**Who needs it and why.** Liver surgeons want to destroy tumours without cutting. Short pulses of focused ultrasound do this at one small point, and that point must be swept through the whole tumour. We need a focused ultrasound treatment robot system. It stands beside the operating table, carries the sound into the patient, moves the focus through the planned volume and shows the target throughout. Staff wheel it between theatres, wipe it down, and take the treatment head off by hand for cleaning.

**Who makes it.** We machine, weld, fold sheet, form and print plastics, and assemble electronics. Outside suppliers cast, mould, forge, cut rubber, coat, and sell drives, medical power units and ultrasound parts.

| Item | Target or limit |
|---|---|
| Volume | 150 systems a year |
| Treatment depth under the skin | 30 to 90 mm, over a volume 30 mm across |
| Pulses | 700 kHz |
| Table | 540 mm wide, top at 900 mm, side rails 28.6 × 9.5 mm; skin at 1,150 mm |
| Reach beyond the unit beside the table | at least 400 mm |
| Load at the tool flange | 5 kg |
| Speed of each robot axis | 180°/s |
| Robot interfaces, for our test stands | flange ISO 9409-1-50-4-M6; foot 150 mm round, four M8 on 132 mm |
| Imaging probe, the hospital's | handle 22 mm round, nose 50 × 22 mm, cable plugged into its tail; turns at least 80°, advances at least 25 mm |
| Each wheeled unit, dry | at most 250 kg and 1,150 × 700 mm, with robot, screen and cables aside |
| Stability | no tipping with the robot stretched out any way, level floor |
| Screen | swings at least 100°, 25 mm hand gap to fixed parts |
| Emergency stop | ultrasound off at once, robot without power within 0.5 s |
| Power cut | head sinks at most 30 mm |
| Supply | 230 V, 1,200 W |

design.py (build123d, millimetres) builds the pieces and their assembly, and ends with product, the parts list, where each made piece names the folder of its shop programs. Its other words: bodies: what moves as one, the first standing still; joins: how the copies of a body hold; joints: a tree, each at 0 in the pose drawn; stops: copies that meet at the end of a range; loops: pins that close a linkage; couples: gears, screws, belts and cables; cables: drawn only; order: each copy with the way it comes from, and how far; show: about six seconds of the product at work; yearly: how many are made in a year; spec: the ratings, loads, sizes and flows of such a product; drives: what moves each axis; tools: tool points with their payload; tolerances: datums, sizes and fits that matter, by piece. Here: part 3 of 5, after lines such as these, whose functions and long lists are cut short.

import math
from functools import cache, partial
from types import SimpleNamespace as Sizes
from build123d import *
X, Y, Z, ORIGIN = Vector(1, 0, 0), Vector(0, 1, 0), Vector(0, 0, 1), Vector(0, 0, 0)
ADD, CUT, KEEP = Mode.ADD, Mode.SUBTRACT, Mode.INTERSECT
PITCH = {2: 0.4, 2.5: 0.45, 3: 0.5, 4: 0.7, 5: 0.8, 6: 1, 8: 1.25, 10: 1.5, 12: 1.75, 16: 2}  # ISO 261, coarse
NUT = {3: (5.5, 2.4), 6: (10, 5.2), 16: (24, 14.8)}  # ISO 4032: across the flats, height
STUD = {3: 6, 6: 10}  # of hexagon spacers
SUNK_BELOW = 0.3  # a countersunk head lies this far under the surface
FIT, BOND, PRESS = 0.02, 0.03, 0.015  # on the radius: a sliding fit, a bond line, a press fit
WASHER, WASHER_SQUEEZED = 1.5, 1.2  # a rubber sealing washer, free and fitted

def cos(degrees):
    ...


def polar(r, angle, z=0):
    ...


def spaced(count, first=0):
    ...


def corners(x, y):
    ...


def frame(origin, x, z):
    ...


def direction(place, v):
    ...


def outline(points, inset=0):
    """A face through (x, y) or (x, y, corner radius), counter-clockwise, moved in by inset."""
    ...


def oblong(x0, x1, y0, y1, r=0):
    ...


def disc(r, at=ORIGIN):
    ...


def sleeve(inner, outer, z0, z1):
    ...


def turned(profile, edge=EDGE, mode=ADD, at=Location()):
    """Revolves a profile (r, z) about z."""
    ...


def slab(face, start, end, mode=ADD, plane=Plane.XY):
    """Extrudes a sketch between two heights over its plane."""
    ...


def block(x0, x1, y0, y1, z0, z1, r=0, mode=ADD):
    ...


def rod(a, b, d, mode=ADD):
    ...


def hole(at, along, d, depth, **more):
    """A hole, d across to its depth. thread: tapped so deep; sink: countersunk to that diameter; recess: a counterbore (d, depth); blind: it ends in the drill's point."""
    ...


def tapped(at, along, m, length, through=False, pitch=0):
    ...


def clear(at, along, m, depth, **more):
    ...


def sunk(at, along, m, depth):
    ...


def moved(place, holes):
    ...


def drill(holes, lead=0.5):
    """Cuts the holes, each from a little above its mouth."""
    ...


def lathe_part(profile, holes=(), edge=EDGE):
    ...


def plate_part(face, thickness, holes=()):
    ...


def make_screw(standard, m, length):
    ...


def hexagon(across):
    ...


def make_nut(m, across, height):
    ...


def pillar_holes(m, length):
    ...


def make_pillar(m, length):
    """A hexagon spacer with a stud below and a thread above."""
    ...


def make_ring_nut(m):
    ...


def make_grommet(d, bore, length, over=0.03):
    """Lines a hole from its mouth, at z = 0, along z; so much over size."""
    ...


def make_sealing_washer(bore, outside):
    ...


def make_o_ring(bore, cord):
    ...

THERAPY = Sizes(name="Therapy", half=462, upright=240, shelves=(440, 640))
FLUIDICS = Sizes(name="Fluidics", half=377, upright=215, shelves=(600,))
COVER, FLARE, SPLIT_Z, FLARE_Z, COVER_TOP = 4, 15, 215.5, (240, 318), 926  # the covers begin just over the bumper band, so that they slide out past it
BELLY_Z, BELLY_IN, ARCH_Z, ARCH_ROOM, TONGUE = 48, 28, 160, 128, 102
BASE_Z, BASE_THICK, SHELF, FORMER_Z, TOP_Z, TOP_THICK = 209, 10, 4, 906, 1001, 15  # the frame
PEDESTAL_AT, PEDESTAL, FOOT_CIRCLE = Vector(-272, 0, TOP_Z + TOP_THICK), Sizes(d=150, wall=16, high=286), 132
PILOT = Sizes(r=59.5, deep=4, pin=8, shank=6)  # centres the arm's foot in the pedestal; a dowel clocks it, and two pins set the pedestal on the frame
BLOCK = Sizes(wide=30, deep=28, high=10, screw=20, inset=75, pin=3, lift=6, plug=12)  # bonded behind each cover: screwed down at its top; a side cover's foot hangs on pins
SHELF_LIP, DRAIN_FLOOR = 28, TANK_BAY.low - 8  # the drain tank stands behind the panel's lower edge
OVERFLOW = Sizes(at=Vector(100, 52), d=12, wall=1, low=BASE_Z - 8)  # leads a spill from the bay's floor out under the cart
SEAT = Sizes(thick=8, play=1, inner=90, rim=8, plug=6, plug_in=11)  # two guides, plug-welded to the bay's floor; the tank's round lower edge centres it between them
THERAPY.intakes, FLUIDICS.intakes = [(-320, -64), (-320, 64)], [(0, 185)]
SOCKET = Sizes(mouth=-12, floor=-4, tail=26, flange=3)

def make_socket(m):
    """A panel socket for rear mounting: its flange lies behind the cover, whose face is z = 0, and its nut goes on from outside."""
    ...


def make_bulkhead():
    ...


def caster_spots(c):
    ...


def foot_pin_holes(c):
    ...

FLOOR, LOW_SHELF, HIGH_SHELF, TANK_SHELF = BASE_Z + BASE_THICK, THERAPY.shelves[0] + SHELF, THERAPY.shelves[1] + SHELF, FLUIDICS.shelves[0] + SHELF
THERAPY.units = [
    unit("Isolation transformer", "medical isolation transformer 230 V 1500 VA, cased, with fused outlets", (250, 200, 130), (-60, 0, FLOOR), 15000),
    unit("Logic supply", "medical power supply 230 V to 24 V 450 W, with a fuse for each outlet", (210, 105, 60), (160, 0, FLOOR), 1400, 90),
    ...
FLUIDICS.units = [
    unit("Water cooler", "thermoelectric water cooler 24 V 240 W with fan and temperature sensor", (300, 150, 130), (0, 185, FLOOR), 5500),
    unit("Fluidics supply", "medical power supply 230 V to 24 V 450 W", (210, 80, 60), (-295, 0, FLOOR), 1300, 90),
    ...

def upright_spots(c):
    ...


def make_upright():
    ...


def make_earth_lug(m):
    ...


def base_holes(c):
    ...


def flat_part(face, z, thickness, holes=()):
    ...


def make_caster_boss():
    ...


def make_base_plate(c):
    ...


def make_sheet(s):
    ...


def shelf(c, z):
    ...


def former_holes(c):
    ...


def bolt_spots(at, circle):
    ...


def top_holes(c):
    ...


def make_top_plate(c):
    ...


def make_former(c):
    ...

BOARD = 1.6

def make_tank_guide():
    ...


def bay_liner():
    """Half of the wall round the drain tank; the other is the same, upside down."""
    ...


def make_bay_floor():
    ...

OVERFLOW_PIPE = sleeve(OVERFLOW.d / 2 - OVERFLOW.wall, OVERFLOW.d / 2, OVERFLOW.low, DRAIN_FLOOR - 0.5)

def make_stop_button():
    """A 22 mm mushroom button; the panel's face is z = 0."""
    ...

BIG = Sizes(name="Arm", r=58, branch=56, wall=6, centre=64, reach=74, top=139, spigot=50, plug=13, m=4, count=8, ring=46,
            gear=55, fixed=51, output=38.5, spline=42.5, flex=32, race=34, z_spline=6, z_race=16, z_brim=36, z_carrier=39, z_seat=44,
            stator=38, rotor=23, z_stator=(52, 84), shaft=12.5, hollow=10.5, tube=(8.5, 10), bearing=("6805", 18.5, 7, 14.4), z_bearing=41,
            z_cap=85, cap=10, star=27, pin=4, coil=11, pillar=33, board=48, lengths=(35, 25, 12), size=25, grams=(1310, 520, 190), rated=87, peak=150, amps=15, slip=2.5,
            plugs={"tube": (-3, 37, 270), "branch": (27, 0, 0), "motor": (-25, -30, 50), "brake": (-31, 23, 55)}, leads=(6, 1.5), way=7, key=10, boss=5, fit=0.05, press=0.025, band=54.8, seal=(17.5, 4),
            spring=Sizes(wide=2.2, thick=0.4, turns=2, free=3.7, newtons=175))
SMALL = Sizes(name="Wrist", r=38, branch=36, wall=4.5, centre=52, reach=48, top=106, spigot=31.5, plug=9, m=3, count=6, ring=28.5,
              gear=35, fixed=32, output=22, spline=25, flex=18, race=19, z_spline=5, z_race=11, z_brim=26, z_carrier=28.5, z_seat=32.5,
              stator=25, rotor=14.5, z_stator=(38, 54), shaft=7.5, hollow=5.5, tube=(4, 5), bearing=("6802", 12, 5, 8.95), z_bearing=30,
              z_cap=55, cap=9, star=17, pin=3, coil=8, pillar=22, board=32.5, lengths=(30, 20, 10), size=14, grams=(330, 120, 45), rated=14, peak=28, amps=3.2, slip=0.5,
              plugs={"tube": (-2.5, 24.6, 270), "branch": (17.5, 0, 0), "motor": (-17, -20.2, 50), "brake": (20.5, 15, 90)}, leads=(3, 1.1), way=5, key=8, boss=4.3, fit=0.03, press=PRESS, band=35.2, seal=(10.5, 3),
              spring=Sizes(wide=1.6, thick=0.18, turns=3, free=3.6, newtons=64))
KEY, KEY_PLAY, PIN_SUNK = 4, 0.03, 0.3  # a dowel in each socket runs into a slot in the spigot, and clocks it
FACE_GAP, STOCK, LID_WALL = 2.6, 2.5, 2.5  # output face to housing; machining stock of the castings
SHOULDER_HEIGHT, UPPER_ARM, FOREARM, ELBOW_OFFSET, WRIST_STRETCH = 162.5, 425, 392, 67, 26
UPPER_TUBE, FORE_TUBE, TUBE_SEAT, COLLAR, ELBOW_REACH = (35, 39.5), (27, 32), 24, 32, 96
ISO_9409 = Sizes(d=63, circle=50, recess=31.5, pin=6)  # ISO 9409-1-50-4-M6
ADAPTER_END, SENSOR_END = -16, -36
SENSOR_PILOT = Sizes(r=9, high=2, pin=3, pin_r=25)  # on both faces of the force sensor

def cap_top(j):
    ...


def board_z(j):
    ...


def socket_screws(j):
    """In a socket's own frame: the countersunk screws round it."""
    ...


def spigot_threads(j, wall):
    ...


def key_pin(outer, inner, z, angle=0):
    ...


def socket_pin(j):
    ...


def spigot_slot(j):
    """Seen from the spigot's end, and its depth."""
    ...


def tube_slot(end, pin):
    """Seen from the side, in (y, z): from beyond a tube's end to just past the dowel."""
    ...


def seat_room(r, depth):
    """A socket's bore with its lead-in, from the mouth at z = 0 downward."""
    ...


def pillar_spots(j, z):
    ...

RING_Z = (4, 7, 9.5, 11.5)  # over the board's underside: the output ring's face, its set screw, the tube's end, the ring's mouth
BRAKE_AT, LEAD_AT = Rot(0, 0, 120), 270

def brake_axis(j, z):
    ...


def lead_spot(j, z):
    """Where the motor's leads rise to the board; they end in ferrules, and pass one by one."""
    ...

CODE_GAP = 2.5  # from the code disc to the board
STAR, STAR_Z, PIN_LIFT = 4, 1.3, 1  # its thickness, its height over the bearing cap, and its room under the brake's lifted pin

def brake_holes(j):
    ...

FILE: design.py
def brake_top(j):
    return board_z(j) + BOARD + 9


def make_brake(j):
    """A solenoid over the star wheel, which holds its sprung pin up while it has power; the knob on top lifts it by hand. Drawn lifted, in one piece"""
    z, plane, half = cap_top(j), Plane(BRAKE_AT), j.coil / 2
    tip = z + STAR_Z + STAR + PIN_LIFT
    bridge = tip + 0.4
    with BuildPart() as part:
        slab(outline(oblong(j.star + 0.5, j.star + 7, -half - 7, half + 7, 2)), z, z + 1.5, plane=plane)
        slab(outline(oblong(j.star + 0.5, j.star + 5, -half, half)), z, bridge, plane=plane)
        slab(outline(oblong(j.star - j.pin / 2, j.star + 5, 0.5 - half, half - 0.5)), bridge, bridge + 2.5, plane=plane)
        rod(brake_axis(j, bridge), brake_axis(j, brake_top(j)), j.coil)
        rod(brake_axis(j, tip), brake_axis(j, brake_top(j) + 3), j.pin)
        drill(brake_holes(j))
    return part.part


def code_radius(j):
    return j.star - (j.pin + j.coil) / 2 - 0.3


def make_code_disc(j):
    """Read by light, so that no field of the rotor's reaches the output's sensor; its hub keeps the star wheel on its ring."""
    bore, low, top = j.shaft - 0.5 - PRESS, cap_top(j) + STAR_Z + STAR + 0.2, board_z(j) - CODE_GAP
    return lathe_part([(bore, low), (j.shaft + 2, low), (j.shaft + 2, top - 1), (code_radius(j), top - 1), (code_radius(j), top), (bore, top)], edge=0.2)


RING_SCREW = 180


def output_ring_holes(j):
    return [tapped(polar(j.tube[1] + 6, RING_SCREW, board_z(j) + RING_Z[1]), -polar(1, RING_SCREW), 3, 6.2, True)]


def make_output_ring(j):
    """Its hub stops on the tube's end, and leads the cables out over a round mouth."""
    (inner, outer), (face, _, end, mouth) = j.tube, (board_z(j) + z for z in RING_Z)
    return lathe_part([(inner, end), (outer + FIT, end), (outer + FIT, face), (outer + 6, face), (outer + 6, mouth), (inner, mouth, 1.8)], output_ring_holes(j), 0)


def make_tube_bush(j):
    """In the board's frame."""
    bore, seat = j.tube[1] + 0.05, j.tube[1] + 1.54
    return lathe_part([(bore, BOARD - 3), (seat, BOARD - 3), (seat, BOARD), (seat + 1, BOARD), (seat + 1, BOARD + 0.8), (bore, BOARD + 0.8)], edge=0.2)


def driver_outline(j):
    """Round, with the cable tube's bush in its middle and a flat toward the branch for the cables."""
    return disc(j.board) - disc(j.tube[1] + 1.5) - outline(oblong(j.stator + 1, 90, -60, 60))


def driver_holes(j):
    """For the spacers, of which the first carries the earth; for the motor's leads; for the brake."""
    return [hole(p, -Z, 3.2, BOARD) for p in pillar_spots(j, BOARD)] + [hole(lead_spot(j, BOARD), -Z, j.way - 1, BOARD), hole(brake_axis(j, BOARD), -Z, j.coil + 1, BOARD)]


def make_driver_board(j):
    return plate_part(driver_outline(j), BOARD, driver_holes(j))


FOOT_HIGH, FOOT_FLANGE = SHOULDER_HEIGHT - BIG.centre, 12


def foot_profile():
    """The socket's mouth is z = 0."""
    j, low = BIG, -FOOT_HIGH
    return [(54, low - PILOT.deep), (PILOT.r - j.fit, low - PILOT.deep), (PILOT.r - j.fit, low), (PEDESTAL.d / 2, low), (PEDESTAL.d / 2, low + 30), (j.branch, low + 78), (j.branch, 0), (j.spigot, 0), (j.spigot, -j.plug - 0.5), (j.spigot - 2, -j.plug - 0.5), (j.spigot - 2, low + 70)]


def foot_bolt_holes():
    return [clear(p, -Z, 8, FOOT_FLANGE) for p in bolt_spots(Z * (FOOT_FLANGE - FOOT_HIGH), FOOT_CIRCLE)]


def foot_holes():
    return foot_bolt_holes() + socket_screws(BIG) + [socket_pin(BIG), hole((FOOT_CIRCLE / 2, 0, -FOOT_HIGH), Z, PILOT.pin, 10, blind=True, reamed=True)]


def foot_pocket(angle):
    return outline(oblong(FOOT_CIRCLE / 2 - 9, 100, -9, 9, 9)).rotate(Axis.Z, angle)


def make_foot():
    with BuildPart() as part:
        turned(foot_profile())
        for angle in spaced(4, 45):
            slab(foot_pocket(angle), FOOT_FLANGE - FOOT_HIGH, 0, CUT)
        drill(foot_holes())
    return part.part


def collar_profile():
    """Joins the upper arm's tube to a housing."""
    j, r = BIG, UPPER_TUBE[1]
    return [(j.spigot - 7, -j.plug), (j.spigot - j.fit, -j.plug), (j.spigot - j.fit, 0), (j.branch - 0.2, 0), (j.branch - 0.2, COLLAR - 10), (r + 4, COLLAR), (r, COLLAR), (r, COLLAR - TUBE_SEAT), (UPPER_TUBE[0], COLLAR - TUBE_SEAT), (UPPER_TUBE[0], 2), (j.spigot - 7, 2)]


def tube_screw_ways(r, z, count):
    return [(polar(r, a, z), -polar(1, a)) for a in spaced(count, 180 / count)]


COLLAR_SCREW = COLLAR - TUBE_SEAT + 8


def collar_holes():
    return spigot_threads(BIG, 7) + [sunk(at, way, 4, BIG.branch - UPPER_TUBE[1]) for at, way in tube_screw_ways(BIG.branch - 0.2, COLLAR_SCREW, 6)]


COLLAR_PIN = key_pin(BIG.branch - 0.2, UPPER_TUBE[1], COLLAR_SCREW)


def make_tube_collar():
    slot, depth = spigot_slot(BIG)
    with BuildPart() as part:
        turned(collar_profile())
        slab(slot, -BIG.plug, depth - BIG.plug, CUT)
        drill(collar_holes() + [COLLAR_PIN])
    return part.part


UPPER_LENGTH = UPPER_ARM - 2 * (BIG.reach + COLLAR - TUBE_SEAT)
FORE_LENGTH = FOREARM - SMALL.reach - (ELBOW_REACH - TUBE_SEAT)


def upper_tube_profile():
    """Tube 80 x 5 with a seat turned on each end."""
    inner, seat, end = UPPER_TUBE[0], UPPER_TUBE[1] - BIG.fit, TUBE_SEAT + 0.5
    return [(inner, 0), (seat, 0), (seat, end), (40, end), (40, UPPER_LENGTH - end), (seat, UPPER_LENGTH - end), (seat, UPPER_LENGTH), (inner, UPPER_LENGTH)]


GUIDE = Sizes(bore=30, wall=4, wide=16, foot=3, screw=18)  # an eye on the far side of each tube; the head's two cables slide in it
UPPER_GUIDE, FORE_GUIDE = (tapped(polar(r, a, z), -polar(1, a), 5, r - inner + 0.3, True) for r, inner, a, z in ((40, UPPER_TUBE[0], 0, UPPER_LENGTH / 2), (FORE_TUBE[1] + 0.5, FORE_TUBE[0], 180, FORE_LENGTH / 2 + GUIDE.screw)))


def make_cable_guide():
    """Its screw is on z, the tube lies under it along x."""
    g = GUIDE
    with BuildPart() as part:
        block(-g.screw - g.wide / 2, 8, -7, 7, -2, g.foot, 3)
        slab(disc(g.bore / 2 + g.wall, Y * (g.bore / 2 + g.wall + 1)), -g.screw - g.wide / 2, g.wide / 2 - g.screw, plane=Plane.YZ)
        rod((-50, 0, g.bore / 2 + g.wall + 1), (0, 0, g.bore / 2 + g.wall + 1), g.bore, CUT)
        rod((-50, 0, -40), (50, 0, -40), 80, CUT)
        drill([clear(Z * g.foot, -Z, 5, g.foot + 1)])
    return part.part


def upper_tube_holes():
    return [tapped(at, way, 4, 5.2, True) for z in (8, UPPER_LENGTH - 8) for at, way in tube_screw_ways(UPPER_TUBE[1] - BIG.fit, z, 6)] + [UPPER_GUIDE]


def fore_tube_profile():
    """In the frame of wrist 1's socket."""
    j, (inner, outer) = SMALL, FORE_TUBE
    return [(inner, -j.plug), (j.spigot - j.fit, -j.plug), (j.spigot - j.fit, 0), (outer + 0.5, 0), (outer + 0.5, FORE_LENGTH - TUBE_SEAT - 0.5), (outer - BIG.fit, FORE_LENGTH - TUBE_SEAT - 0.5), (outer - BIG.fit, FORE_LENGTH), (inner, FORE_LENGTH)]


def fore_tube_holes():
    return spigot_threads(SMALL, SMALL.spigot - FORE_TUBE[0]) + [tapped(at, way, 4, 6.2, True) for at, way in tube_screw_ways(FORE_TUBE[1] - BIG.fit, FORE_LENGTH - TUBE_SEAT + 8, 6)] + [FORE_GUIDE]


UPPER_SLOTS = [(0, 8), (UPPER_LENGTH, UPPER_LENGTH - 8)]
FORE_SLOTS = [(-SMALL.plug, -SMALL.plug / 2), (FORE_LENGTH, FORE_LENGTH - TUBE_SEAT + 8)]


def make_link_tube(profile, holes, slots):
    with BuildPart() as part:
        turned(profile)
        for slot in slots:
            slab(tube_slot(*slot), 0, 50, CUT, Plane.YZ)
        drill(holes)
    return part.part


def make_upper_tube():
    return make_link_tube(upper_tube_profile(), upper_tube_holes(), UPPER_SLOTS)


def make_forearm_tube():
    return make_link_tube(fore_tube_profile(), fore_tube_holes(), FORE_SLOTS)


# The elbow bends from the joint's socket, at z = 0, to the forearm's tube along x. Each section is a circle through an inner and an outer point (x, z).
ELBOW_END = 42
ELBOW_SECTIONS = [((56, -16), (-56, -16)), ((56.5, -19), (-54, -50)), ((59, -22), (-35, -87)), ((64, -24), (2, -110)), ((72, -25), (44, -114)), ((80, -ELBOW_OFFSET + ELBOW_END), (80, -ELBOW_OFFSET - ELBOW_END))]
ELBOW_TUBE = frame((ELBOW_REACH, 0, -ELBOW_OFFSET), Z, X)


def elbow_body(walls=(0, 0), past=0):
    """The outside, or with walls (at the socket, at the tube) the room inside; both ends run on by past."""
    rings = []
    for k, (inner, outer) in enumerate(ELBOW_SECTIONS):
        a, b = Vector(inner[0], 0, inner[1]), Vector(outer[0], 0, outer[1])
        wall = walls[0] if k == 0 else walls[1] if k == len(ELBOW_SECTIONS) - 1 else 6 * bool(walls[0])
        rings.append(Wire.make_circle((a - b).length / 2 - wall, Plane((a + b) / 2, x_dir=a - b, z_dir=(a - b).cross(Y))))
    with BuildPart() as body:
        add(Solid.make_loft(rings))
        extrude(Face(rings[0]), past - ELBOW_SECTIONS[0][0][1], dir=Z)
        extrude(Face(rings[-1]), ELBOW_REACH + past - ELBOW_SECTIONS[-1][0][0], dir=X)
    return body.part


ELBOW_WALLS = (BIG.branch - BIG.spigot + STOCK, ELBOW_END - FORE_TUBE[1] + STOCK)


def elbow_holes():
    return socket_screws(BIG) + moved(ELBOW_TUBE, [sunk(at, way, 4, ELBOW_END - FORE_TUBE[1] + 0.2) for at, way in tube_screw_ways(ELBOW_END, -8, 6)])


ELBOW_PINS = [socket_pin(BIG), *moved(ELBOW_TUBE, [key_pin(ELBOW_END, FORE_TUBE[1], -8, 180)])]


def make_elbow():
    with BuildPart() as part:
        add(elbow_body())
        add(elbow_body(ELBOW_WALLS, 1), mode=CUT)
        turned(seat_room(BIG.spigot, BIG.plug + 0.5), 0, CUT)
        turned(seat_room(FORE_TUBE[1], TUBE_SEAT), 0, CUT, ELBOW_TUBE)
        drill(elbow_holes() + ELBOW_PINS)
    return part.part


def adapter_profile():
    """Takes wrist 3's output flange, and carries the force sensor."""
    j, floor, seat = SMALL, -SMALL.plug - 0.5, ADAPTER_END + SENSOR_PILOT.high + 0.3
    return [(6, seat), (SENSOR_PILOT.r, seat), (SENSOR_PILOT.r, ADAPTER_END), (ISO_9409.d / 2, ADAPTER_END), (j.branch, floor - 2), (j.branch, 0), (j.spigot, 0), (j.spigot, floor), (6, floor)]


def adapter_holes():
    return socket_screws(SMALL) + [clear(p, -Z, 4, -ADAPTER_END - SMALL.plug - 0.5) for p in bolt_spots(Z * -(SMALL.plug + 0.5), 28)]


def sensor_pin(z, way, depth, play=0):
    return hole((-SENSOR_PILOT.pin_r, 0, z), way, SENSOR_PILOT.pin + play, depth, reamed=not play)


ADAPTER_PINS = [socket_pin(SMALL), sensor_pin(ADAPTER_END, Z, -ADAPTER_END - SMALL.plug - 0.5, 0.1)]
SENSOR_PINS = [sensor_pin(ADAPTER_END, -Z, 4.5), sensor_pin(SENSOR_END, Z, 4.5)]


def make_sensor_adapter():
    return lathe_part(adapter_profile(), adapter_holes() + ADAPTER_PINS)


def sensor_holes():
    return [tapped(p, -Z, 4, 7) for p in bolt_spots(Z * ADAPTER_END, 28)] + [tapped(polar(ISO_9409.circle / 2, a, SENSOR_END), Z, 4, 8) for a in spaced(4, 20)]


def make_force_sensor():
    """Its socket is in the upper pilot."""
    r, pilot, high = ISO_9409.d / 2, SENSOR_PILOT.r - FIT, SENSOR_PILOT.high
    return lathe_part([(0, SENSOR_END - high), (pilot, SENSOR_END - high), (pilot, SENSOR_END), (r, SENSOR_END), (r, ADAPTER_END), (pilot, ADAPTER_END), (pilot, ADAPTER_END + high), (0, ADAPTER_END + high)], sensor_holes() + SENSOR_PINS)


def tool_flange_profile():
    face, recess, seat = -SMALL.reach, ISO_9409.recess / 2, SENSOR_END - SENSOR_PILOT.high - 0.3
    return [(recess, face), (ISO_9409.d / 2, face), (ISO_9409.d / 2, SENSOR_END), (SENSOR_PILOT.r, SENSOR_END), (SENSOR_PILOT.r, seat), (6, seat), (6, face + 6), (recess, face + 6)]


def tool_flange_holes():
    face, r, thick = -SMALL.reach, ISO_9409.circle / 2, SMALL.reach + SENSOR_END
    return ([clear(polar(r, a, face), Z, 4, thick, recess=(8, 4.5)) for a in spaced(4, 20)] + [tapped(polar(r, a, face), Z, 6, thick, True) for a in spaced(4, 45)]
            + [hole(polar(r, 0, face), Z, ISO_9409.pin, thick, reamed=True), sensor_pin(face, Z, thick, 0.1)])


def make_tool_flange():
    return lathe_part(tool_flange_profile(), tool_flange_holes())


# ================================================================== the treatment head
# z = 0 is the tool flange's face. The array is a sphere about the focus, cut to a circle with two flats.
HEAD = Sizes(r=132, half=82, corner=12, wall=3, roof=-214, eaves=-248, seam=-262, rim=-353)
HEAD_ROUND, HEAD_ROOT = 5, HEAD.wall / 2  # the outside radius of eaves and lower rim, one wall less inside; the fillet at the root of each boss
FOCUS, FOCAL_LENGTH, ACTIVE_R, BOWL_R, SHELL = -470, 170, 119, 124, 8
ELEMENT = Sizes(d=30, thick=3, layer=1, rings=((16.5, spaced(8, 22.5)), (27, (13, 39, 141, 167, 193, 219, 321, 347)), (38, (10, 30, 150, 170, 190, 210, 330, 350))))  # 24 of them
GATE_FLAT = ELEMENT.d / 2 - 0.6  # on a matching lens's rim: what is left of the gate stays clear of the bowl
NECK = Sizes(r=42.5, spine=35, bore=28, seat=28.5, top=-28, cap=-31, lit=-34, split=-126, collar=-204, shoulder=-219, low=-238, lip=-246, ring=-136, seal=-209, way=-229)
COUPLER = Sizes(r=35, flange=-11, neck=18, lugs=(-26, -21), reach=27, wide=(20, 14, 14, 14), screws=31.5, angles=(15, 100, 195, 285), play=0.08, stop=3)  # one lug is wider, so that the head goes on one way only
PROBE = Sizes(stroke=30, turn=45, stem=18, flat=16, barrel=28, bore=11, top=-116, low=-296, plate=(-156, -146), rack=3.5, pinion=7, module=0.5, knob_z=-71, screw_z=-225, seal_z=-286, cable=5)  # rack and pinion by their pitch radii
KNOB_X, PIN_Z, HANDLE_Z, HANDLE_FOOT, SEAL_Z = PROBE.rack + PROBE.pinion, -151, -113, -230, -282
PROBE_BORE = Sizes(d=2 * PROBE.barrel + 0.3, top=HEAD.seam - 2)  # in the array's bowl; it guides the carrier's barrel, and is bored to size
WIPER = Sizes(bore=55, cord=3.5, groove=61.3, wide=4.4, lead=(1, 3))  # a thick, soft O-ring in that bore takes up the barrel's play; the barrel's lead-in for it: deep, long
RACK_R = PROBE.rack + PROBE.module  # over its teeth
GUIDE_X = -(RACK_R + 0.05 + 3)  # a 6 mm shaft across the neck backs the rack opposite the pinion, and keeps it in mesh; the neck's sleeve shuts it in
LAMP_WAY, PROBE_WAY = hole(polar(NECK.spine, 60, -33.5), -polar(1, 60), 2.5, NECK.spine - NECK.bore + 0.3), Sizes(angle=117, z=-56, m=20, face=28.5, deep=2.6)
PROBE_PLUG = Sizes(d=14, long=36, m=12, thread=6, z=PROBE.low + 95)  # the probe's cable ends in a slim plug, which passes the gland's hole and the carrier's bore
POTTING = Sizes(z=-279, well=oblong(-31, 31, 52, 90), leads=1.5)  # covers every live lead and island; a dam keeps the board's signal corner open, where a weep collects on the leak sensor
BOARD_SPOTS, COVER_SPOTS, INTERCONNECT_Z = [(98, 0), (48, 66), (-98, 0), (-48, -66)], corners(104, 50) + [(0, 74), (0, -74)], -284
BOARD_POST = (-12, 61)  # backs the interconnect board under its plugs
HEAD_FOAM, HEAD_GAP, WELL_FLOOR = 2.5, 1.7, 4  # the cover squeezes its gasket by a third, and then stands on the bowl's posts
CABLE_BOSS = Sizes(at=Vector(-45, 56, -219), r=21, m=25)  # on the roof's far side, for the therapy cable's gland
VENT = Sizes(r=PROBE.barrel, z=PROBE.low - 2, d=4)  # the dome's air gathers in the bore under the withdrawn probe's carrier, and leaves to the far side
SCALE_TOP, SCALE_SPARE, CAP_R = -161, 5.5, 22  # the scale runs on so far past its head at both ends of the stroke
SENSOR_WAYS = {"Turn encoder": (180, -158, 23), "Slide encoder": (150, SCALE_TOP - SCALE_SPARE - PROBE.stroke, 19), "Home switch": (135, PROBE.top + 4, CAP_R + 0.5)}  # angle, height, and the radius that it reaches in to


def plug_profile():
    c, pilot = COUPLER, ISO_9409.recess / 2 - FIT
    return [(0, c.lugs[0]), (c.reach, c.lugs[0]), (c.reach, c.flange), (c.r, c.flange), (c.r, 0), (pilot, 0), (pilot, 4), (11, 4), (11, -20), (0, -20)]


def lug_gap(k):
    """What is milled away between a lug and the next."""
    this, next_ = COUPLER.wide[k] / 2, COUPLER.wide[(k + 1) % 4] / 2
    return outline([(next_, 15.5, 3.5), (15.5, this, 3.5), (32, this, 4), (32, 32, 4), (next_, 32, 4)]).rotate(Axis.Z, 90 * k)


def plug_holes():
    r = ISO_9409.circle / 2
    return ([clear(polar(r, a, COUPLER.flange), Z, 6, -COUPLER.flange, recess=(11, 6.5)) for a in spaced(4, 45)]
            + [hole(polar(r, 0), -Z, ISO_9409.pin + 0.1, 6, blind=True), hole((0, -COUPLER.neck, -16), Y, 4.2, 2.5, blind=True)])


def make_coupler_plug():
    with BuildPart() as part:
        turned(plug_profile())
        turned(sleeve(COUPLER.neck, COUPLER.r, COUPLER.lugs[1], COUPLER.flange), 0, CUT)
        for k in range(4):
            slab(lug_gap(k), *COUPLER.lugs, CUT)
        drill(plug_holes())
    return part.part


RING_TOP = COUPLER.flange - COUPLER.play


def coupler_ring_profile():
    """Its shelf rests on the lugs."""
    c = COUPLER
    return [(c.reach + 0.5, NECK.top), (NECK.r, NECK.top), (NECK.r, NECK.top + 4), (c.r + 1, NECK.top + 6), (c.r + 1, RING_TOP), (c.neck + 0.05, RING_TOP), (c.neck + 0.05, c.lugs[1]), (c.reach + 0.5, c.lugs[1])]


def lug_way(k):
    half = COUPLER.wide[k] / 2 + 0.5
    return outline(oblong(0, COUPLER.reach + 0.5, -half, half, 3)).rotate(Axis.Z, 90 * k - 45)


def coupler_ring_holes():
    return [clear(polar(COUPLER.screws, a, RING_TOP), -Z, 3, RING_TOP - NECK.top, recess=(6, 7)) for a in COUPLER.angles] + [tapped((0, -COUPLER.r - 1, -16), Y, 6, 18.5, True)]


def make_coupler_ring():
    with BuildPart() as part:
        turned(coupler_ring_profile())
        for k in range(4):
            slab(lug_way(k), COUPLER.lugs[1], 0, CUT)
        drill(coupler_ring_holes())
    return part.part


# The cap closes the neck and centres the coupler's ring on it. The O-ring in its pocket presses on the plug's end; its dowel stops a lug where the plunger finds its hole.
NECK_CAP = [(0, NECK.cap - 1.5), (NECK.seat - FIT, NECK.cap - 1.5), (NECK.seat - FIT, NECK.cap), (NECK.spine, NECK.cap), (NECK.spine, NECK.top),
            (COUPLER.reach + 0.5 - FIT, NECK.top), (COUPLER.reach + 0.5 - FIT, NECK.top + 1), (10.2, NECK.top + 1), (10.2, NECK.top), (0, NECK.top)]
STOP_PIN = hole((-(COUPLER.wide[1] + COUPLER.stop) / 2 - 0.05, 22, NECK.top + 1), -Z, COUPLER.stop, NECK.top - NECK.cap + 2.5, reamed=True)


def neck_cap_holes():
    return [clear(polar(COUPLER.screws, a, NECK.top), -Z, 3, NECK.top - NECK.cap) for a in COUPLER.angles] + [STOP_PIN]


def make_neck_cap():
    return lathe_part(NECK_CAP, neck_cap_holes(), 0.3)


def make_gland(m, cable, thread):
    """A cable gland, drawn tight on its cable; its sealing face is z = 0, and the thread points down."""
    with BuildPart() as part:
        turned([(0, -thread), (m / 2, -thread), (m / 2, 0), (0.55 * m, 0), (0.55 * m, 0.9 * m, 0.15 * m), (0, 0.9 * m)], 0)
        for z in (0, 0.35 * m):
            slab(hexagon(1.2 * m), z, z + 0.2 * m)
        rod(Z * -thread, Z * m, cable, CUT)
    return part.part


RELEASE = [(0, COUPLER.neck - 2), (2, COUPLER.neck - 2), (2, 21), (3, 21), (3, 36.3), (4.5, 36.3), (4.5, 43), (0, 43)]
LIGHT_RING = sleeve(NECK.spine + 0.1, NECK.r, NECK.lit, NECK.top)
SPINE = [(NECK.bore, NECK.low), (NECK.spine, NECK.low), (NECK.spine, NECK.cap), (NECK.seat, NECK.cap), (NECK.seat, NECK.cap - 1.7), (NECK.bore, NECK.cap - 1.7)]
TURN_BUSH, SLOT_HALF = sleeve(2.2, 3.5, NECK.bore - 0.8, NECK.spine), 3.65
SLOT_Y = -NECK.bore * cos(PROBE.turn + math.degrees(math.asin(TURN_BUSH[1][0] / NECK.bore)))  # the slot's ends stop the sleeve's bush


RING_GROOVES = [(NECK.spine - deep, z - 1.5, z + 1.5) for deep, z in ((1.6, NECK.ring), (1.5, NECK.seal))]  # a soft O-ring, lightly squeezed, holds the turn sleeve where it is set; the other seals the collar
WAISTS = [(NECK.bore + 2, *span) for span in ((-106, -77), (-131, -119), (-190, -163))]  # the spine is turned thin between the lands that carry holes and sleeves
KNOB_SEAT, KNOB_GLAND, KNOB_SCREW = 36, 9.3, 48  # a counterbore squeezes the knob's friction ring onto the shaft; the knob's set screw


def spine_holes():
    wall = NECK.spine - NECK.bore + 0.3
    return ([tapped(polar(COUPLER.screws, a, z), way, 3, 8) for z, way, angles in ((NECK.cap, -Z, COUPLER.angles), (NECK.low, Z, spaced(4, 15))) for a in angles]
            + [tapped(polar(NECK.spine, a, HANDLE_Z), -polar(1, a), 4, wall, True) for a in (0, 180)]
            + [tapped(polar(NECK.spine, a, z), -polar(1, a), 5, wall, True) for a, z, _ in SENSOR_WAYS.values()]
            + [hole((0, NECK.spine, NECK.way), -Y, 12, wall + 1), LAMP_WAY, tapped(polar(NECK.spine, PROBE_WAY.angle, PROBE_WAY.z), -polar(1, PROBE_WAY.angle), PROBE_WAY.m, wall + 2, True, 1.5)]
            + [hole((x, s * NECK.spine, PROBE.knob_z), -s * Y, 6, 12, reamed=True) for x in (KNOB_X, GUIDE_X) for s in (-1, 1)]
            + [hole((GUIDE_X, -NECK.spine, PROBE.knob_z), Y, 5.8, 3, sink=10.4)])  # the rack guide's lead-in


def make_spine():
    with BuildPart() as part:
        turned(SPINE)
        for r, z0, z1 in RING_GROOVES + WAISTS:
            turned(sleeve(r, NECK.spine, z0, z1), 0, CUT)
        block(-40, 40, -40, SLOT_Y, PIN_Z - SLOT_HALF, PIN_Z + SLOT_HALF, mode=CUT)
        drill(spine_holes())
    return part.part


NECK_SLEEVE, TURN_SLEEVE = (sleeve(NECK.spine + 0.15, NECK.r, *span) for span in ((NECK.split, NECK.lit), (NECK.collar + 0.3, NECK.split - 0.3)))


def neck_sleeve_holes():
    return ([hole((KNOB_X, -NECK.r, PROBE.knob_z), Y, 6.6, 12, recess=(KNOB_GLAND, NECK.r - KNOB_SEAT))] + [clear(polar(NECK.r, a, HANDLE_Z), -polar(1, a), 4, 9) for a in (0, 180)]
            + [hole(polar(NECK.r, PROBE_WAY.angle, PROBE_WAY.z), -polar(1, PROBE_WAY.angle), PROBE_WAY.m + 0.5, 10, recess=(PROBE_WAY.face, PROBE_WAY.deep))])


def make_neck_sleeve():
    return lathe_part(NECK_SLEEVE, neck_sleeve_holes())


def turn_pin_hole():
    return clear((0, 2.5 - NECK.r, PIN_Z), Y, 4, 7, recess=(7.6, 1.5))


def sleeve_window():
    return outline(oblong(-7, 7, -194, -138, 7))


def make_turn_sleeve():
    """Turns the probe by the pin in its window."""
    with BuildPart() as part:
        turned(TURN_SLEEVE)
        slab(sleeve_window(), NECK.r - 2.5, NECK.r + 1, CUT, Plane.XZ)
        drill([turn_pin_hole()])
    return part.part


def keyed_plate_outline():
    bore = disc(PROBE.stem + 0.1) - outline(oblong(PROBE.flat + 0.1, 30, -20, 20))
    bore = bore.faces()[0].fillet_2d(3.5, bore.vertices().group_by(Axis.X)[-1])
    face = disc(22) + outline(oblong(-6, 6, -TURN_BUSH[0][1], 0))
    return face.fillet_2d(3.5, [v for v in face.vertices() if abs(v.Y + 21.2) < 0.5]) - bore


def keyed_plate_holes():
    return [tapped((0, -TURN_BUSH[0][1], PIN_Z), Y, 4, 9.5, True)]


def make_keyed_plate():
    return flat_part(keyed_plate_outline(), PROBE.plate[0], PROBE.plate[1] - PROBE.plate[0], keyed_plate_holes())


SCALE_GROOVE = (PROBE.stem - 0.8, SCALE_TOP - PROBE.stroke - 2 * SCALE_SPARE, SCALE_TOP)
SLIDE_SCALE = sleeve(SCALE_GROOVE[0] - 0.4, PROBE.stem + 0.3, SCALE_GROOVE[1] + 0.1, SCALE_GROOVE[2] - 0.1)  # two per cent under size, and stretched into its groove; the slide encoder reads its rings at any turn
TURN_RING = sleeve(PROBE.stem + 0.4, 22, PROBE.plate[0] - 4, PROBE.plate[0])


def make_neck_sensor(reach):
    return lathe_part([(0, reach), (1.8, reach), (1.8, NECK.bore - 1), (2.5, NECK.bore - 1), (2.5, NECK.spine - 0.5), (0, NECK.spine - 0.5)], edge=0.3)


def probe_carrier_profile():
    p, (deep, long) = PROBE, WIPER.lead
    return [(p.bore, p.low), (p.barrel - deep, p.low), (p.barrel, p.low + long), (p.barrel, NECK.lip), (p.stem, NECK.lip), (p.stem, p.top), (p.bore, p.top)]


def probe_carrier_holes():
    return [tapped(polar(14.5, a, PROBE.top), -Z, 3, 8) for a in spaced(3, 60)] + [tapped((0, -PROBE.stem, PROBE.screw_z), Y, 3, PROBE.stem - PROBE.bore + 0.3, True)]


def make_probe_carrier():
    with BuildPart() as part:
        turned(probe_carrier_profile())
        turned(sleeve(SCALE_GROOVE[0], PROBE.stem, *SCALE_GROOVE[1:]), 0, CUT)
        block(PROBE.flat, 30, -20, 20, PROBE.plate[0] - 12, PROBE.top, mode=CUT)
        drill(probe_carrier_holes())
    return part.part


CARRIER_CAP = [(0, PROBE.top), (CAP_R, PROBE.top), (CAP_R, PROBE.top + 6), (0, PROBE.top + 6)]  # steel: its rim is the home switch's target
CAP_SLOT = Sizes(angle=240, r=8, wide=6)  # open to the rim, so that the cap goes on round the probe's cable; it never turns under the switch


def carrier_cap_holes():
    top = PROBE.top + 6
    return [clear(polar(14.5, a, top), -Z, 3, 6) for a in spaced(3, 60)] + [tapped(Z * top, -Z, 5, 6, True)]


def cap_slot_outline():
    half = CAP_SLOT.wide / 2
    return outline(oblong(CAP_SLOT.r - half, CAP_R + 2 * half, -half, half, half - 0.1)).rotate(Axis.Z, CAP_SLOT.angle)


ROUND_RACK = [(0, PROBE.top), (2.5, PROBE.top), (2.5, PROBE.top + 6), (RACK_R, PROBE.top + 6), (RACK_R, -36), (0, -36)]
PINION_R = KNOB_X - RACK_R - 0.05  # drawn without its teeth
PINION = [(3, -23.6), (4, -23.6), (4, -4), (PINION_R, -4), (PINION_R, 4), (4, 4), (4, 23.6), (3, 23.6)]
KNOB_SHAFT = [(0, -32), (3 - FIT, -32), (3 - FIT, 51), (0, 51)]
RACK_GUIDE = [(0, -33.5), (3 - FIT, -33.5), (3 - FIT, 33.5), (0, 33.5)]
PROBE_KNOB = [(3, KNOB_SEAT + 2.6), (4.3, KNOB_SEAT + 2.6), (4.3, 43.5), (15, 43.5), (15, 54), (13, 58), (0, 58), (0, 51), (3, 51)]
PROBE_KNOB_HOLES = [tapped((0, -15, KNOB_SCREW), Y, 4, 12.8, True)]


def make_carrier_cap():
    with BuildPart() as part:
        turned(CARRIER_CAP)
        slab(cap_slot_outline(), PROBE.top, PROBE.top + 6, CUT)
        drill(carrier_cap_holes())
    return part.part


def make_probe_knob():
    return lathe_part(PROBE_KNOB, PROBE_KNOB_HOLES)


PROBE_SOCKET = [tapped(Z * PROBE_PLUG.z, -Z, PROBE_PLUG.m, PROBE_PLUG.thread + 1, True, 0.75)]


def make_probe_plug():
    p = PROBE_PLUG
    return lathe_part([(0, -p.thread), (p.m / 2, -p.thread), (p.m / 2, 0), (p.d / 2, 0), (p.d / 2, p.long - 14), (PROBE.cable / 2 + 1, p.long), (0, p.long)])


def make_probe():
    """A convex imaging probe: its handle in the carrier, sealed by an O-ring, its nose below, and the cable's socket in its tail."""
    with BuildPart() as part:
        rod(Z * PROBE.low, Z * PROBE_PLUG.z, 2 * PROBE.bore - 0.1)
        drill(PROBE_SOCKET)
        turned(sleeve(PROBE.bore - 1.65, PROBE.bore, PROBE.seal_z - 1.35, PROBE.seal_z + 1.35), 0, CUT)
        slab(outline([(-25, PROBE.low - 10, 5), (0, PROBE.low - 22, 50), (25, PROBE.low - 10, 5), (25, PROBE.low), (-25, PROBE.low)]), -11, 11, plane=Plane.XZ)
    return part.part


def head_outline(inset=0):
    face = disc(HEAD.r - inset) & outline(oblong(-200, 200, inset - HEAD.half, HEAD.half - inset))
    return face.fillet_2d(HEAD.corner - inset, [v for v in face.vertices() if abs(v.Y) > 1])


def roof(inset):
    """From the outline at the seam, over the eaves, up to a circle round the neck."""
    level = HEAD.eaves - 0.65 * inset
    low, eaves = (head_outline(inset + lean).outer_wire().moved(Pos(0, 0, z)) for lean, z in ((0, HEAD.seam), (0.3, level)))
    on_neck = lambda p: Vector(p.X, p.Y).normalized() * (NECK.r - 1) + Z * (HEAD.roof - 1.1 * inset)
    body = Solid.make_loft([low, eaves, Wire([Edge.make_three_point_arc(*(on_neck(e @ t) for t in (0, 0.5, 1))) for e in eaves.edges()])], ruled=True)
    return body.fillet(HEAD_ROUND - inset, body.edges().filter_by_position(Axis.Z, level - 0.1, level + 0.1))


def round_root(builder):
    """Fillets the last boss where it meets the cover's roof and wall."""
    fillet([e for e in builder.edges(Select.NEW) if (e @ 0.5).Z > HEAD.seam + 0.1], HEAD_ROOT)


COLLAR_R, FOOT_SEAT = NECK.r - HEAD.wall, -244
NECK_COLLAR = [(20, NECK.lip), (COLLAR_R, NECK.lip), (COLLAR_R, NECK.shoulder - 3), (NECK.r, NECK.shoulder - 3), (NECK.r, NECK.shoulder), (COLLAR_R, NECK.shoulder), (COLLAR_R, NECK.collar),
               (NECK.spine + 0.05, NECK.collar), (NECK.spine + 0.05, NECK.low), (20, NECK.low)]


def neck_collar_holes():
    return [clear(polar(COUPLER.screws, a, NECK.lip), Z, 3, NECK.low - NECK.lip) for a in spaced(4, 15)] + [hole((0, COLLAR_R + 0.5, NECK.way), -Y, 12, 8)]


def make_neck_collar():
    return lathe_part(NECK_COLLAR, neck_collar_holes())


def head_cover_holes():
    """Six screws down into the array, and one up into each handle's foot; each has a sealing washer."""
    return [hole((x, y, HEAD.seam + WELL_FLOOR), -Z, 4, WELL_FLOOR) for x, y in COVER_SPOTS] + [hole((x, 0, FOOT_SEAT), Z, 4, 12) for x in (-90, 90)]


PILOT_POSTS, POST_PILOT = COVER_SPOTS[0:4:2], Sizes(r=3, high=1.5)  # two of the bowl's posts centre the cover, in a socket and a slot


def cable_boss(inset):
    b = CABLE_BOSS
    return [(0, HEAD.eaves), (b.r - inset + 0.5, HEAD.eaves), (b.r - inset, b.at.Z - inset, HEAD.wall + HEAD_ROOT - inset), (0, b.at.Z - inset)]


def head_cover_outside():
    floor, b = HEAD.seam + WELL_FLOOR, CABLE_BOSS
    with BuildPart() as body:
        add(roof(0))
        turned([(0, NECK.shoulder), (NECK.r, NECK.shoulder), (NECK.r, HEAD.roof - 2), (NECK.r - 0.2, NECK.collar), (0, NECK.collar)], 0)
        round_root(body)
        turned(cable_boss(0), 0, at=Pos(b.at.X, b.at.Y))
        round_root(body)
        for x, y in COVER_SPOTS:
            turned([(0, HEAD.seam), (2, HEAD.seam), (2.05, floor), (4.1, floor), (4.7, HEAD.roof), (0, HEAD.roof)], 0, CUT, Pos(x, y))
    return body.part


SCREW_BOSS = [(6.2, HEAD.seam), (6.8, HEAD.roof)]  # (r, z) round each screw's well


def head_cover_room():
    """Four screw bosses stand free; the two at the flat sides are joined fully to the wall."""
    with BuildPart() as room:
        add(roof(HEAD.wall))
        split(bisect_by=Plane.XY.offset(NECK.shoulder), keep=Keep.BOTTOM)
        turned(cable_boss(HEAD.wall), 0, at=Pos(CABLE_BOSS.at.X, CABLE_BOSS.at.Y))
        for x, y in COVER_SPOTS[:4]:
            turned([(0, HEAD.seam), *SCREW_BOSS, (0, HEAD.roof)], 0, CUT, Pos(x, y))
            round_root(room)
        for _, y in COVER_SPOTS[4:]:
            loft([Plane.XY.offset(z) * outline(oblong(-r, r, abs(y) - r, HEAD.r, r)).rotate(Axis.Z, 180 * (y < 0)) for r, z in SCREW_BOSS], ruled=True, mode=CUT)
            round_root(room)
        for h in head_cover_holes()[6:]:
            turned([(0, 0), (4, 0), (4.3, 20), (0, 20)], 0, CUT, Pos(h.at))
            round_root(room)
    return room.part


def make_head_cover():
    b = CABLE_BOSS
    with BuildPart() as part:
        add(head_cover_outside())
        add(head_cover_room(), mode=CUT)
        turned([(0, NECK.shoulder), (COLLAR_R + 0.17, NECK.shoulder), (COLLAR_R + BOND, NECK.collar), (0, NECK.collar)], 0, CUT)
        turned([(0, -HEAD.wall), (b.m / 2 + 0.3, -HEAD.wall), (b.m / 2 + 0.2, 0), (0, 0)], 0, CUT, Pos(b.at))
        for h in head_cover_holes()[6:]:
            turned([(0, 0), (2.15, 0), (1.95, 20), (0, 20)], 0, CUT, Pos(h.at))
        socket, slot = (Vector(x, y, HEAD.seam) for x, y in PILOT_POSTS)
        r = POST_PILOT.r + 0.15
        rod(socket, socket + Z * (POST_PILOT.high + 0.2), 2 * r, CUT)
        slab(outline(oblong(-r - 1, r + 1, -r, r, r)), 0, POST_PILOT.high + 0.2, CUT, Plane(slot, x_dir=slot - socket, z_dir=Z))
    return part.part


def handle_holes():
    return [clear((104, 0, HANDLE_Z), -X, 4, 65, recess=(8, 46)), hole((90, 0, FOOT_SEAT), Z, 2.8, 28)]

def make_handle():
    top, foot = HANDLE_Z + 10, HANDLE_FOOT
    loop = [(30, top - 18), (80, top - 18, 9), (88, -165, 200), (82, foot + 14, 12), (45, foot + 11), (45, foot - 18), (100, foot - 18, 8), (111, -165, 300), (100, top, 16), (30, top)]
    with BuildPart() as part:
        slab(outline(loop), -11, 11, plane=Plane.XZ)
        fillet([e for e in part.edges() if abs((e @ 0.5).Y) > 10 and (e @ 0.5).X > 46], 7)
        rod(Z * -130, Z * -95, 2 * NECK.r, CUT)
        add(roof(0), mode=CUT)
        block(0, 70, -20, 20, foot - 20, foot + 30, mode=CUT)
        drill(handle_holes())
    return part.part


def element_places():
    """On the sphere; z points away from the focus."""
    return [Pos(0, 0, FOCUS) * Rot(0, 0, a) * Rot(0, tilt, 0) * Pos(0, 0, FOCAL_LENGTH) for tilt, angles in ELEMENT.rings for a in angles]


def dome(radius, mode):
    with Locations((0, 0, FOCUS)):
        Sphere(radius, arc_size1=20, align=None, mode=mode)


def array_room(inset):
    """The array's housing narrows downward by a degree; the sphere cuts an arch into each flat side."""
    with BuildPart() as body:
        extrude(Plane.XY.offset(HEAD.seam - HEAD_GAP) * head_outline(inset), HEAD.rim + inset - HEAD.seam + HEAD_GAP, taper=1)
        fillet(body.faces().sort_by(Axis.Z)[0].edges(), HEAD_ROUND - inset)
        dome(FOCAL_LENGTH, CUT)
    return body.part


VENT_OUTLET = hole((0, HEAD.half, VENT.z), -Y, VENT.d, HEAD.wall + 1)


def make_array_housing(vented=True):
    with BuildPart() as part:
        add(array_room(0))
        add(array_room(HEAD.wall), mode=CUT)
        drill([VENT_OUTLET] * vented)
    return part.part


def make_array_bowl():
    """Holds the elements in its wells, guides the probe, and has the air vent's duct on its back."""
    on_bowl = lambda x, y: (x, y, FOCUS + math.sqrt((FOCAL_LENGTH + SHELL - 3) ** 2 - x * x - y * y))
    with BuildPart() as part:
        dome(FOCAL_LENGTH + SHELL, ADD)
        for x, y in COVER_SPOTS:
            rod(on_bowl(x, y), (x, y, HEAD.seam - HEAD_GAP), 11)
        for x, y in BOARD_SPOTS:
            rod(on_bowl(x, y), (x, y, INTERCONNECT_Z), 8)
        rod(on_bowl(*BOARD_POST), (*BOARD_POST, INTERCONNECT_Z), 6)
        rod(Z * (FOCUS + FOCAL_LENGTH), Z * PROBE_BORE.top, 2 * PROBE.barrel + 12)
        rod((0, VENT.r, VENT.z), (0, HEAD.half, VENT.z), VENT.d + 6)
        add(array_room(HEAD.wall + BOND), mode=KEEP)
        slab(disc(BOWL_R), HEAD.rim, HEAD.seam, KEEP)
        for x, y in COVER_SPOTS:
            rod((x, y, HEAD.seam - HEAD_GAP), (x, y, HEAD.seam), 9)
        for x, y in PILOT_POSTS:
            rod((x, y, HEAD.seam), (x, y, HEAD.seam + POST_PILOT.high), 2 * POST_PILOT.r)
        rod(Z * HEAD.rim, Z * HEAD.seam, PROBE_BORE.d, CUT)
        rod(Z * (SEAL_Z - WIPER.wide / 2), Z * (SEAL_Z + WIPER.wide / 2), WIPER.groove, CUT)
        rod((0, VENT.r, VENT.z), (0, HEAD.half, VENT.z), VENT.d, CUT)
        wells = [h for place in element_places() for h in moved(place, [hole(Z * -2, Z, 4, SHELL + 3, recess=(ELEMENT.d + 0.3, 2 + ELEMENT.layer + ELEMENT.thick))])]
        drill(wells + [hole((x, y, HEAD.seam + 2), -Z, 2.8, 16) for x, y in COVER_SPOTS] + [hole((x, y, INTERCONNECT_Z), -Z, 2.3, 10) for x, y in BOARD_SPOTS])
    return part.part


def make_front_layer():
    with BuildPart() as part:
        dome(FOCAL_LENGTH - 0.05, ADD)
        dome(FOCAL_LENGTH - 1.05, CUT)
        mouth = disc(PROBE.barrel + 1)
        slab((disc(ACTIVE_R) & outline(oblong(-200, 200, 2 - HEAD.half, HEAD.half - 2))) - mouth, HEAD.rim, HEAD.seam, KEEP)
    return part.part


def head_gasket_outline():
    return head_outline(0.1) - head_outline(HEAD.wall)


def interconnect_outline():
    return (disc(108) & outline(oblong(-200, 200, -73, 73))) - disc(PROBE.barrel + 8) - [disc(7, Vector(x, y)) for x, y in COVER_SPOTS[4:]]


SIGNAL_PLUGS = {"Cable": (-20, 66), "Turn encoder": (-24, 56), "Slide encoder": (-11, 56), "Home switch": (1, 56), "Light ring": (11, 56)}  # on the interconnect board, well away from the channels


def element_pads():
    """For each element, in their order: the island where its live lead meets the core of its coaxial line, and that where its other lead meets the screen."""
    inner = (22.5, 50, 130, 157.5, 202.5, 230, 310, 337.5)
    return [(polar(live, a, INTERCONNECT_Z), polar(back, a, INTERCONNECT_Z)) for live, back, angles in ((46, 58, inner), (76, 64, ELEMENT.rings[1][1]), (100, 88, ELEMENT.rings[2][1])) for a in angles]


def interconnect_holes():
    return [hole((x, y, BOARD), -Z, 3.2, BOARD) for x, y in BOARD_SPOTS]


def make_head_gasket():
    return plate_part(head_gasket_outline(), HEAD_FOAM)


def make_interconnect_board():
    return plate_part(interconnect_outline(), BOARD, interconnect_holes())


def make_potting():
    """Fills the array from the bowl's back to over the interconnect board: the second barrier between the water and the channels."""
    low, board = HEAD.rim, INTERCONNECT_Z + BOARD
    with BuildPart() as part:
        add(array_room(HEAD.wall + BOND))
        slab(head_outline(), POTTING.z, HEAD.seam, CUT)
        dome(FOCAL_LENGTH + SHELL + BOND, CUT)
        rod(Z * low, Z * HEAD.seam, 2 * PROBE.barrel + 12 + BOND, CUT)
        rod((0, VENT.r - BOND, VENT.z), (0, HEAD.half, VENT.z), VENT.d + 6 + BOND, CUT)
        for spots, d, top in ((COVER_SPOTS, 11, HEAD.seam), (BOARD_SPOTS, 8, board + 2.5), ([BOARD_POST], 6, board)):
            for x, y in spots:
                rod((x, y, low), (x, y, top), d + BOND, CUT)
        slab(interconnect_outline(), INTERCONNECT_Z, board, CUT)
        slab(outline(POTTING.well), INTERCONNECT_Z - POTTING.leads, HEAD.seam, CUT)
    return part.part


def make_matching_lens():
    """A quarter wave thick in its middle; flat on the element and hollow on the front layer, so that no air lies in the beam."""
    with BuildPart() as part:
        rod(Z * -ELEMENT.layer, Z * ELEMENT.layer, ELEMENT.d)
        with Locations(Z * -FOCAL_LENGTH):
            Sphere(FOCAL_LENGTH, mode=CUT)
        block(GATE_FLAT, ELEMENT.d, -ELEMENT.d, ELEMENT.d, -ELEMENT.layer, ELEMENT.layer, mode=CUT)
    return part.part


# ================================================================== pieces, places and the order of assembly
PIECES, MAKERS, PLACES, BODIES = {}, {}, {}, {"cart": []}
JOINS, JOINTS, STOPS, LOOPS, COUPLES, DRIVES, ORDER = [], [], [], [], [], [], []
ALUMINIUM, CASTING, STEEL, SHEET_STEEL, ACETAL = "aluminium 6061-T6", "aluminium A356", "mild steel S235", "steel DC01", "acetal (POM)"
WHITE, NATURAL, GREY, DARK, BLACK, FRAME = "#f1f2f3 paint", "#f1f2f3 plastic", "#9a9ea3 plastic", "#4b4e52 paint", "black plastic", "#c9ccd0 paint"


def threads(holes, studs=()):
    listed = [{"male": False, "d": h.d, "pitch": h.pitch, "from": h.at, "to": h.at + h.along * h.thread} for h in holes if h.thread]
    listed += [{"male": True, "d": d, "pitch": pitch, "from": Vector(a), "to": Vector(b)} for d, pitch, a, b in studs]
    return {"threads": listed} if listed else {}


def made(name, maker, material, finish, holes=(), **more):
    MAKERS[name], PIECES[name] = maker, {"folder": name.lower().replace(" ", "_").replace("-", "_"), "material": material, "finish": finish, **threads(holes), **more}
    return name


def bought(name, maker, what, finish="steel", grams=None, holes=(), studs=(), **more):
    MAKERS[name], PIECES[name] = maker, {"bought": what, "finish": finish, **({"grams": grams} if grams else {}), **threads(holes, studs), **more}
    return name


def made_sheet(name, s, material, finish):
    return made(name, partial(make_sheet, s), material, finish, s.holes)


def screw(standard, m, length, locked=False):
    kind = {"ISO4762": "Cap screw M", "ISO7380": "Button screw M", "ISO10642": "Countersunk screw M", "ISO4026": "Set screw M", "TAPPING": "Tapping screw "}[standard]
    return bought(f"{kind}{m}x{length}" + ", thread lock" * locked, partial(make_screw, standard, m, length), f"{standard} {'M' * (standard != 'TAPPING')}{m}x{length}")


def pillar(m, length):
    return bought(f"Spacer M{m}x{length}", partial(make_pillar, m, length), f"hexagon spacer M{m} x {length}, male-female, steel", "zinc steel", round(0.2 * length * (m / 3) ** 2, 1), pillar_holes(m, length), [(m, PITCH[m], ORIGIN, -Z * STUD[m])], material=STEEL)


def ring_nut(m, pitch=1):
    return bought(f"Ring nut M{m}", partial(make_ring_nut, m), f"ring nut M{m} x {pitch}, nickel-plated brass", "steel", round(0.38 * m), [tapped(Z * 4, -Z, m, 4, True, pitch)])


def stop_button(bench, at, wall):
    bench.fit(bought("Stop button", make_stop_button, "emergency stop button 22 mm, two break contacts 24 V", "#d0142c plastic", 40, studs=[(22, 1, ORIGIN, -Z * 19)]), Pos(*at), Z, 30)
    bench.fit(ring_nut(22), Pos(*at, -wall - 4), -Z, 45)


def mouths(holes):
    return [Location(Plane(h.at, z_dir=h.along)) for h in holes]


def panel_socket(bench, name, what, holes, m=24, lock=()):
    """Wired outside the cart; it goes in by the open side, over the generator and through the front shell's window."""
    piece = bought(name, partial(make_socket, m), what, "steel", round(m * m / 10), lock, [(m, 1, Z * SOCKET.mouth, Z * COVER)])
    for place in mouths(holes):
        bench.fit(piece, place, [holes[0].along * 30, X * 95, Z * 180, X * 230, Y * -450])
    bench.fit(ring_nut(m), [place * Pos(0, 0, -4) for place in mouths(holes)], -holes[0].along, 30)


def gland(name, m, cable, thread, kind="cable gland"):
    return bought(name, partial(make_gland, m, cable, thread), f"{kind} M{m} x 1.5 with sealing ring, IP68, for a {cable} mm cable", "#dfe1e4 plastic", m, studs=[(m, 1.5, ORIGIN, -Z * thread)])


def earth_lug(m):
    return bought(f"Earth lug M{m}", partial(make_earth_lug, m), f"toothed ring terminal M{m}, tinned copper", "steel", round(m**3 / 125, 1))


def nut(m, locked=False):
    return bought(f"Nut M{m}" + ", thread lock" * locked, partial(make_nut, m, *NUT[m]), f"ISO4032 M{m}")


def grommet(bench, h, bore, piece):
    name = bought(f"Grommet {h.d}x{bore}", partial(make_grommet, h.d, bore, h.depth), f"cable grommet for a {h.d} mm hole, {bore} mm bore", "black rubber", 0.2, material="rubber EPDM")
    bench.fit(name, Location(Plane(h.at, z_dir=h.along)), -h.along, h.depth + 10, piece, "press")


def o_ring(name, bore, cord):
    return bought(name, partial(make_o_ring, bore, cord), f"ORING {bore}x{cord}", "black rubber")


def dowel(d, length):
    return bought(f"Dowel {d}x{length}", partial(lathe_part, [(0, 0), (d / 2, 0), (d / 2, length), (0, length)]), f"ISO2338 {d}x{length}")


def join(a, b, how):
    JOINS.extend([one, other, how] for one in ([a] if isinstance(a, str) else a) for other in ([b] if isinstance(b, str) else b))


def hinge(name, on, moves, place, axis=Z, **more):
    JOINTS.append({"name": name, "type": "hinge", "on": on, "moves": moves, "at": place.position, "axis": direction(place, axis), **more})
    return name


class Bench:
    """Places pieces in one frame and on one body, and notes the steps in which they go in."""

    def __init__(self, at, body, steps=None):
        self.at, self.body, self.steps = at, body, [] if steps is None else steps

    def on(self, at=None, body=None):
        return Bench(self.at if at is None else at, body or self.body, self.steps)

    def aside(self, at=None, body=None):
        return Bench(self.at if at is None else at, body or self.body)

    def place(self, name, at=Location()):
        PLACES.setdefault(name, []).append(self.at * at)
        BODIES.setdefault(self.body, []).append(copy := f"{name}-{len(PLACES[name])}")
        return copy

    def step(self, copies, way=Z, travel=120, **more):
        how = more if "in_place" in more or not self.steps else {"path": [direction(self.at, move) for move in way], **more} if isinstance(way, list) else {"from": direction(self.at, way), "travel": travel, **more}
        self.steps.append({"put": copies, **how})

    def fit(self, name, at=Location(), way=Z, travel=120, to=None, by=None, **more):
        copies = [self.place(name, one) for one in (at if isinstance(at, list) else [at])]
        self.step(copies, way, travel, **more)
        join(copies, to or [], by)
        return copies if isinstance(at, list) else copies[0]

    def take(self, other, name, way=Z, travel=150, **more):
        self.steps.append({"group": name, "steps": other.steps})
        self.step(["@" + name], way, travel, **more)

    def screws(self, standard, m, length, holes, way_in=None, locked=False):
        """One screw in each hole; those that point the same way go in in one step. way_in: the moves that bring them there, from their places outward."""
        ways, copies = {}, []
        for h in holes:
            seat = h.at + h.along * (h.recess[1] if h.recess else SUNK_BELOW if h.sink else 0)
            ways.setdefault(tuple(round(v, 4) for v in -h.along), []).append(Location(Plane(seat, z_dir=-h.along)))
        for way, places in ways.items():
            copies += self.fit(screw(standard, m, length, locked), places, way_in or Vector(way), length + 2 + max(h.recess[1] if h.recess else 0 for h in holes))
        return copies

    def pins(self, holes, length, piece, proud=-PIN_SUNK):
        """A dowel pressed into each hole; it stands so far out of the mouth."""
        return [self.fit(dowel(h.d, length), Location(Plane(h.at - h.along * proud, z_dir=h.along)), -h.along, length + 2, piece, "press") for h in holes]

    def sealed(self, length, holes, way_in=None):
        """Tapping screws, each with a captive sealing washer under its head."""
        washer = bought("Sealing washer", partial(make_sealing_washer, 3.5, 7.5), "sealing washer 3.5 x 7.5 x 1.5", "black rubber", 0.1, material="rubber EPDM")
        self.fit(washer, [Location(Plane(h.at, z_dir=-h.along)) for h in holes], way_in or -holes[0].along, 10)
        self.screws("TAPPING", 3.5, length, moved(Pos(holes[0].along * -WASHER_SQUEEZED), holes), way_in)

    def locked(self, *screws):
        """Screws with thread lock: in the arm, and wherever else the load turns or shakes."""
        return self.screws(*screws, locked=True)


# ------------------------------------------------------------------ carts
LINER_FLIP = Pos(0, 0, sum(bay_liner().span)) * Rot(0, 180, 0)
THERAPY_LINES = "keyed screw-locked connector M42, 5 kV: 24 shrouded coaxial contacts, 14 signal contacts with the interlock loop, leading earth"


def weld_frame(bench, c):
    weld = bench.aside()
    base = weld.fit(made(f"{c.name} base plate", partial(make_base_plate, c), STEEL, FRAME, base_holes(c)))
    weld.fit(made("Caster boss", make_caster_boss, STEEL, FRAME), [Pos(x, y, ARCH_Z) for x, y in caster_spots(c)], -Z, 20, base, "weld")
    uprights = weld.fit(made("Upright", make_upright, STEEL, FRAME), [Pos(x, y, FLOOR) for x, y in upright_spots(c)], Z, 20, base, "weld")
    if c is FLUIDICS:
        liner = [weld.fit(made_sheet("Bay liner", bay_liner(), SHEET_STEEL, FRAME), at, to=base, by="weld") for at in (Location(), LINER_FLIP)]
        tray = weld.fit(made("Bay floor", make_bay_floor, SHEET_STEEL, FRAME), way=-Y, travel=380, to=liner, by="weld")
        weld.fit(made("Tank guide", make_tank_guide, STEEL, FRAME), [Pos(0, 0, DRAIN_FLOOR + SEAT.thick / 2) * Rot(0, turn, 0) for turn in (0, 180)], Z, 30, tray, "weld")
        weld.fit(made("Overflow pipe", partial(lathe_part, OVERFLOW_PIPE, edge=0), STEEL, FRAME), Pos(OVERFLOW.at), Z, 45, tray, "weld")
    for z, level in zip(c.shelves, ("Low", "High") if c is THERAPY else ("Tank",)):
        weld.fit(made_sheet(f"{level} shelf", shelf(c, z), STEEL, FRAME), travel=TOP_Z - z + 30, to=uprights, by="weld")
    bulkhead = [weld.fit(made("Bulkhead", make_bulkhead, STEEL, WHITE), way=-Y, travel=30, to="Tank shelf-1", by="weld")] if c is FLUIDICS else []
    weld.fit(made(f"{c.name} former", partial(make_former, c), STEEL, FRAME, former_holes(c)), to=uprights + bulkhead, by="weld")
    weld.fit(made(f"{c.name} top plate", partial(make_top_plate, c), STEEL, FRAME, top_holes(c)), travel=20, to=uprights, by="weld")
    bench.steps.extend(weld.steps)
    bench.fit(dowel(BLOCK.pin, 12), [Pos(h.at - Z * 7) for h in foot_pin_holes(c)], -Z, 18, base, "press")
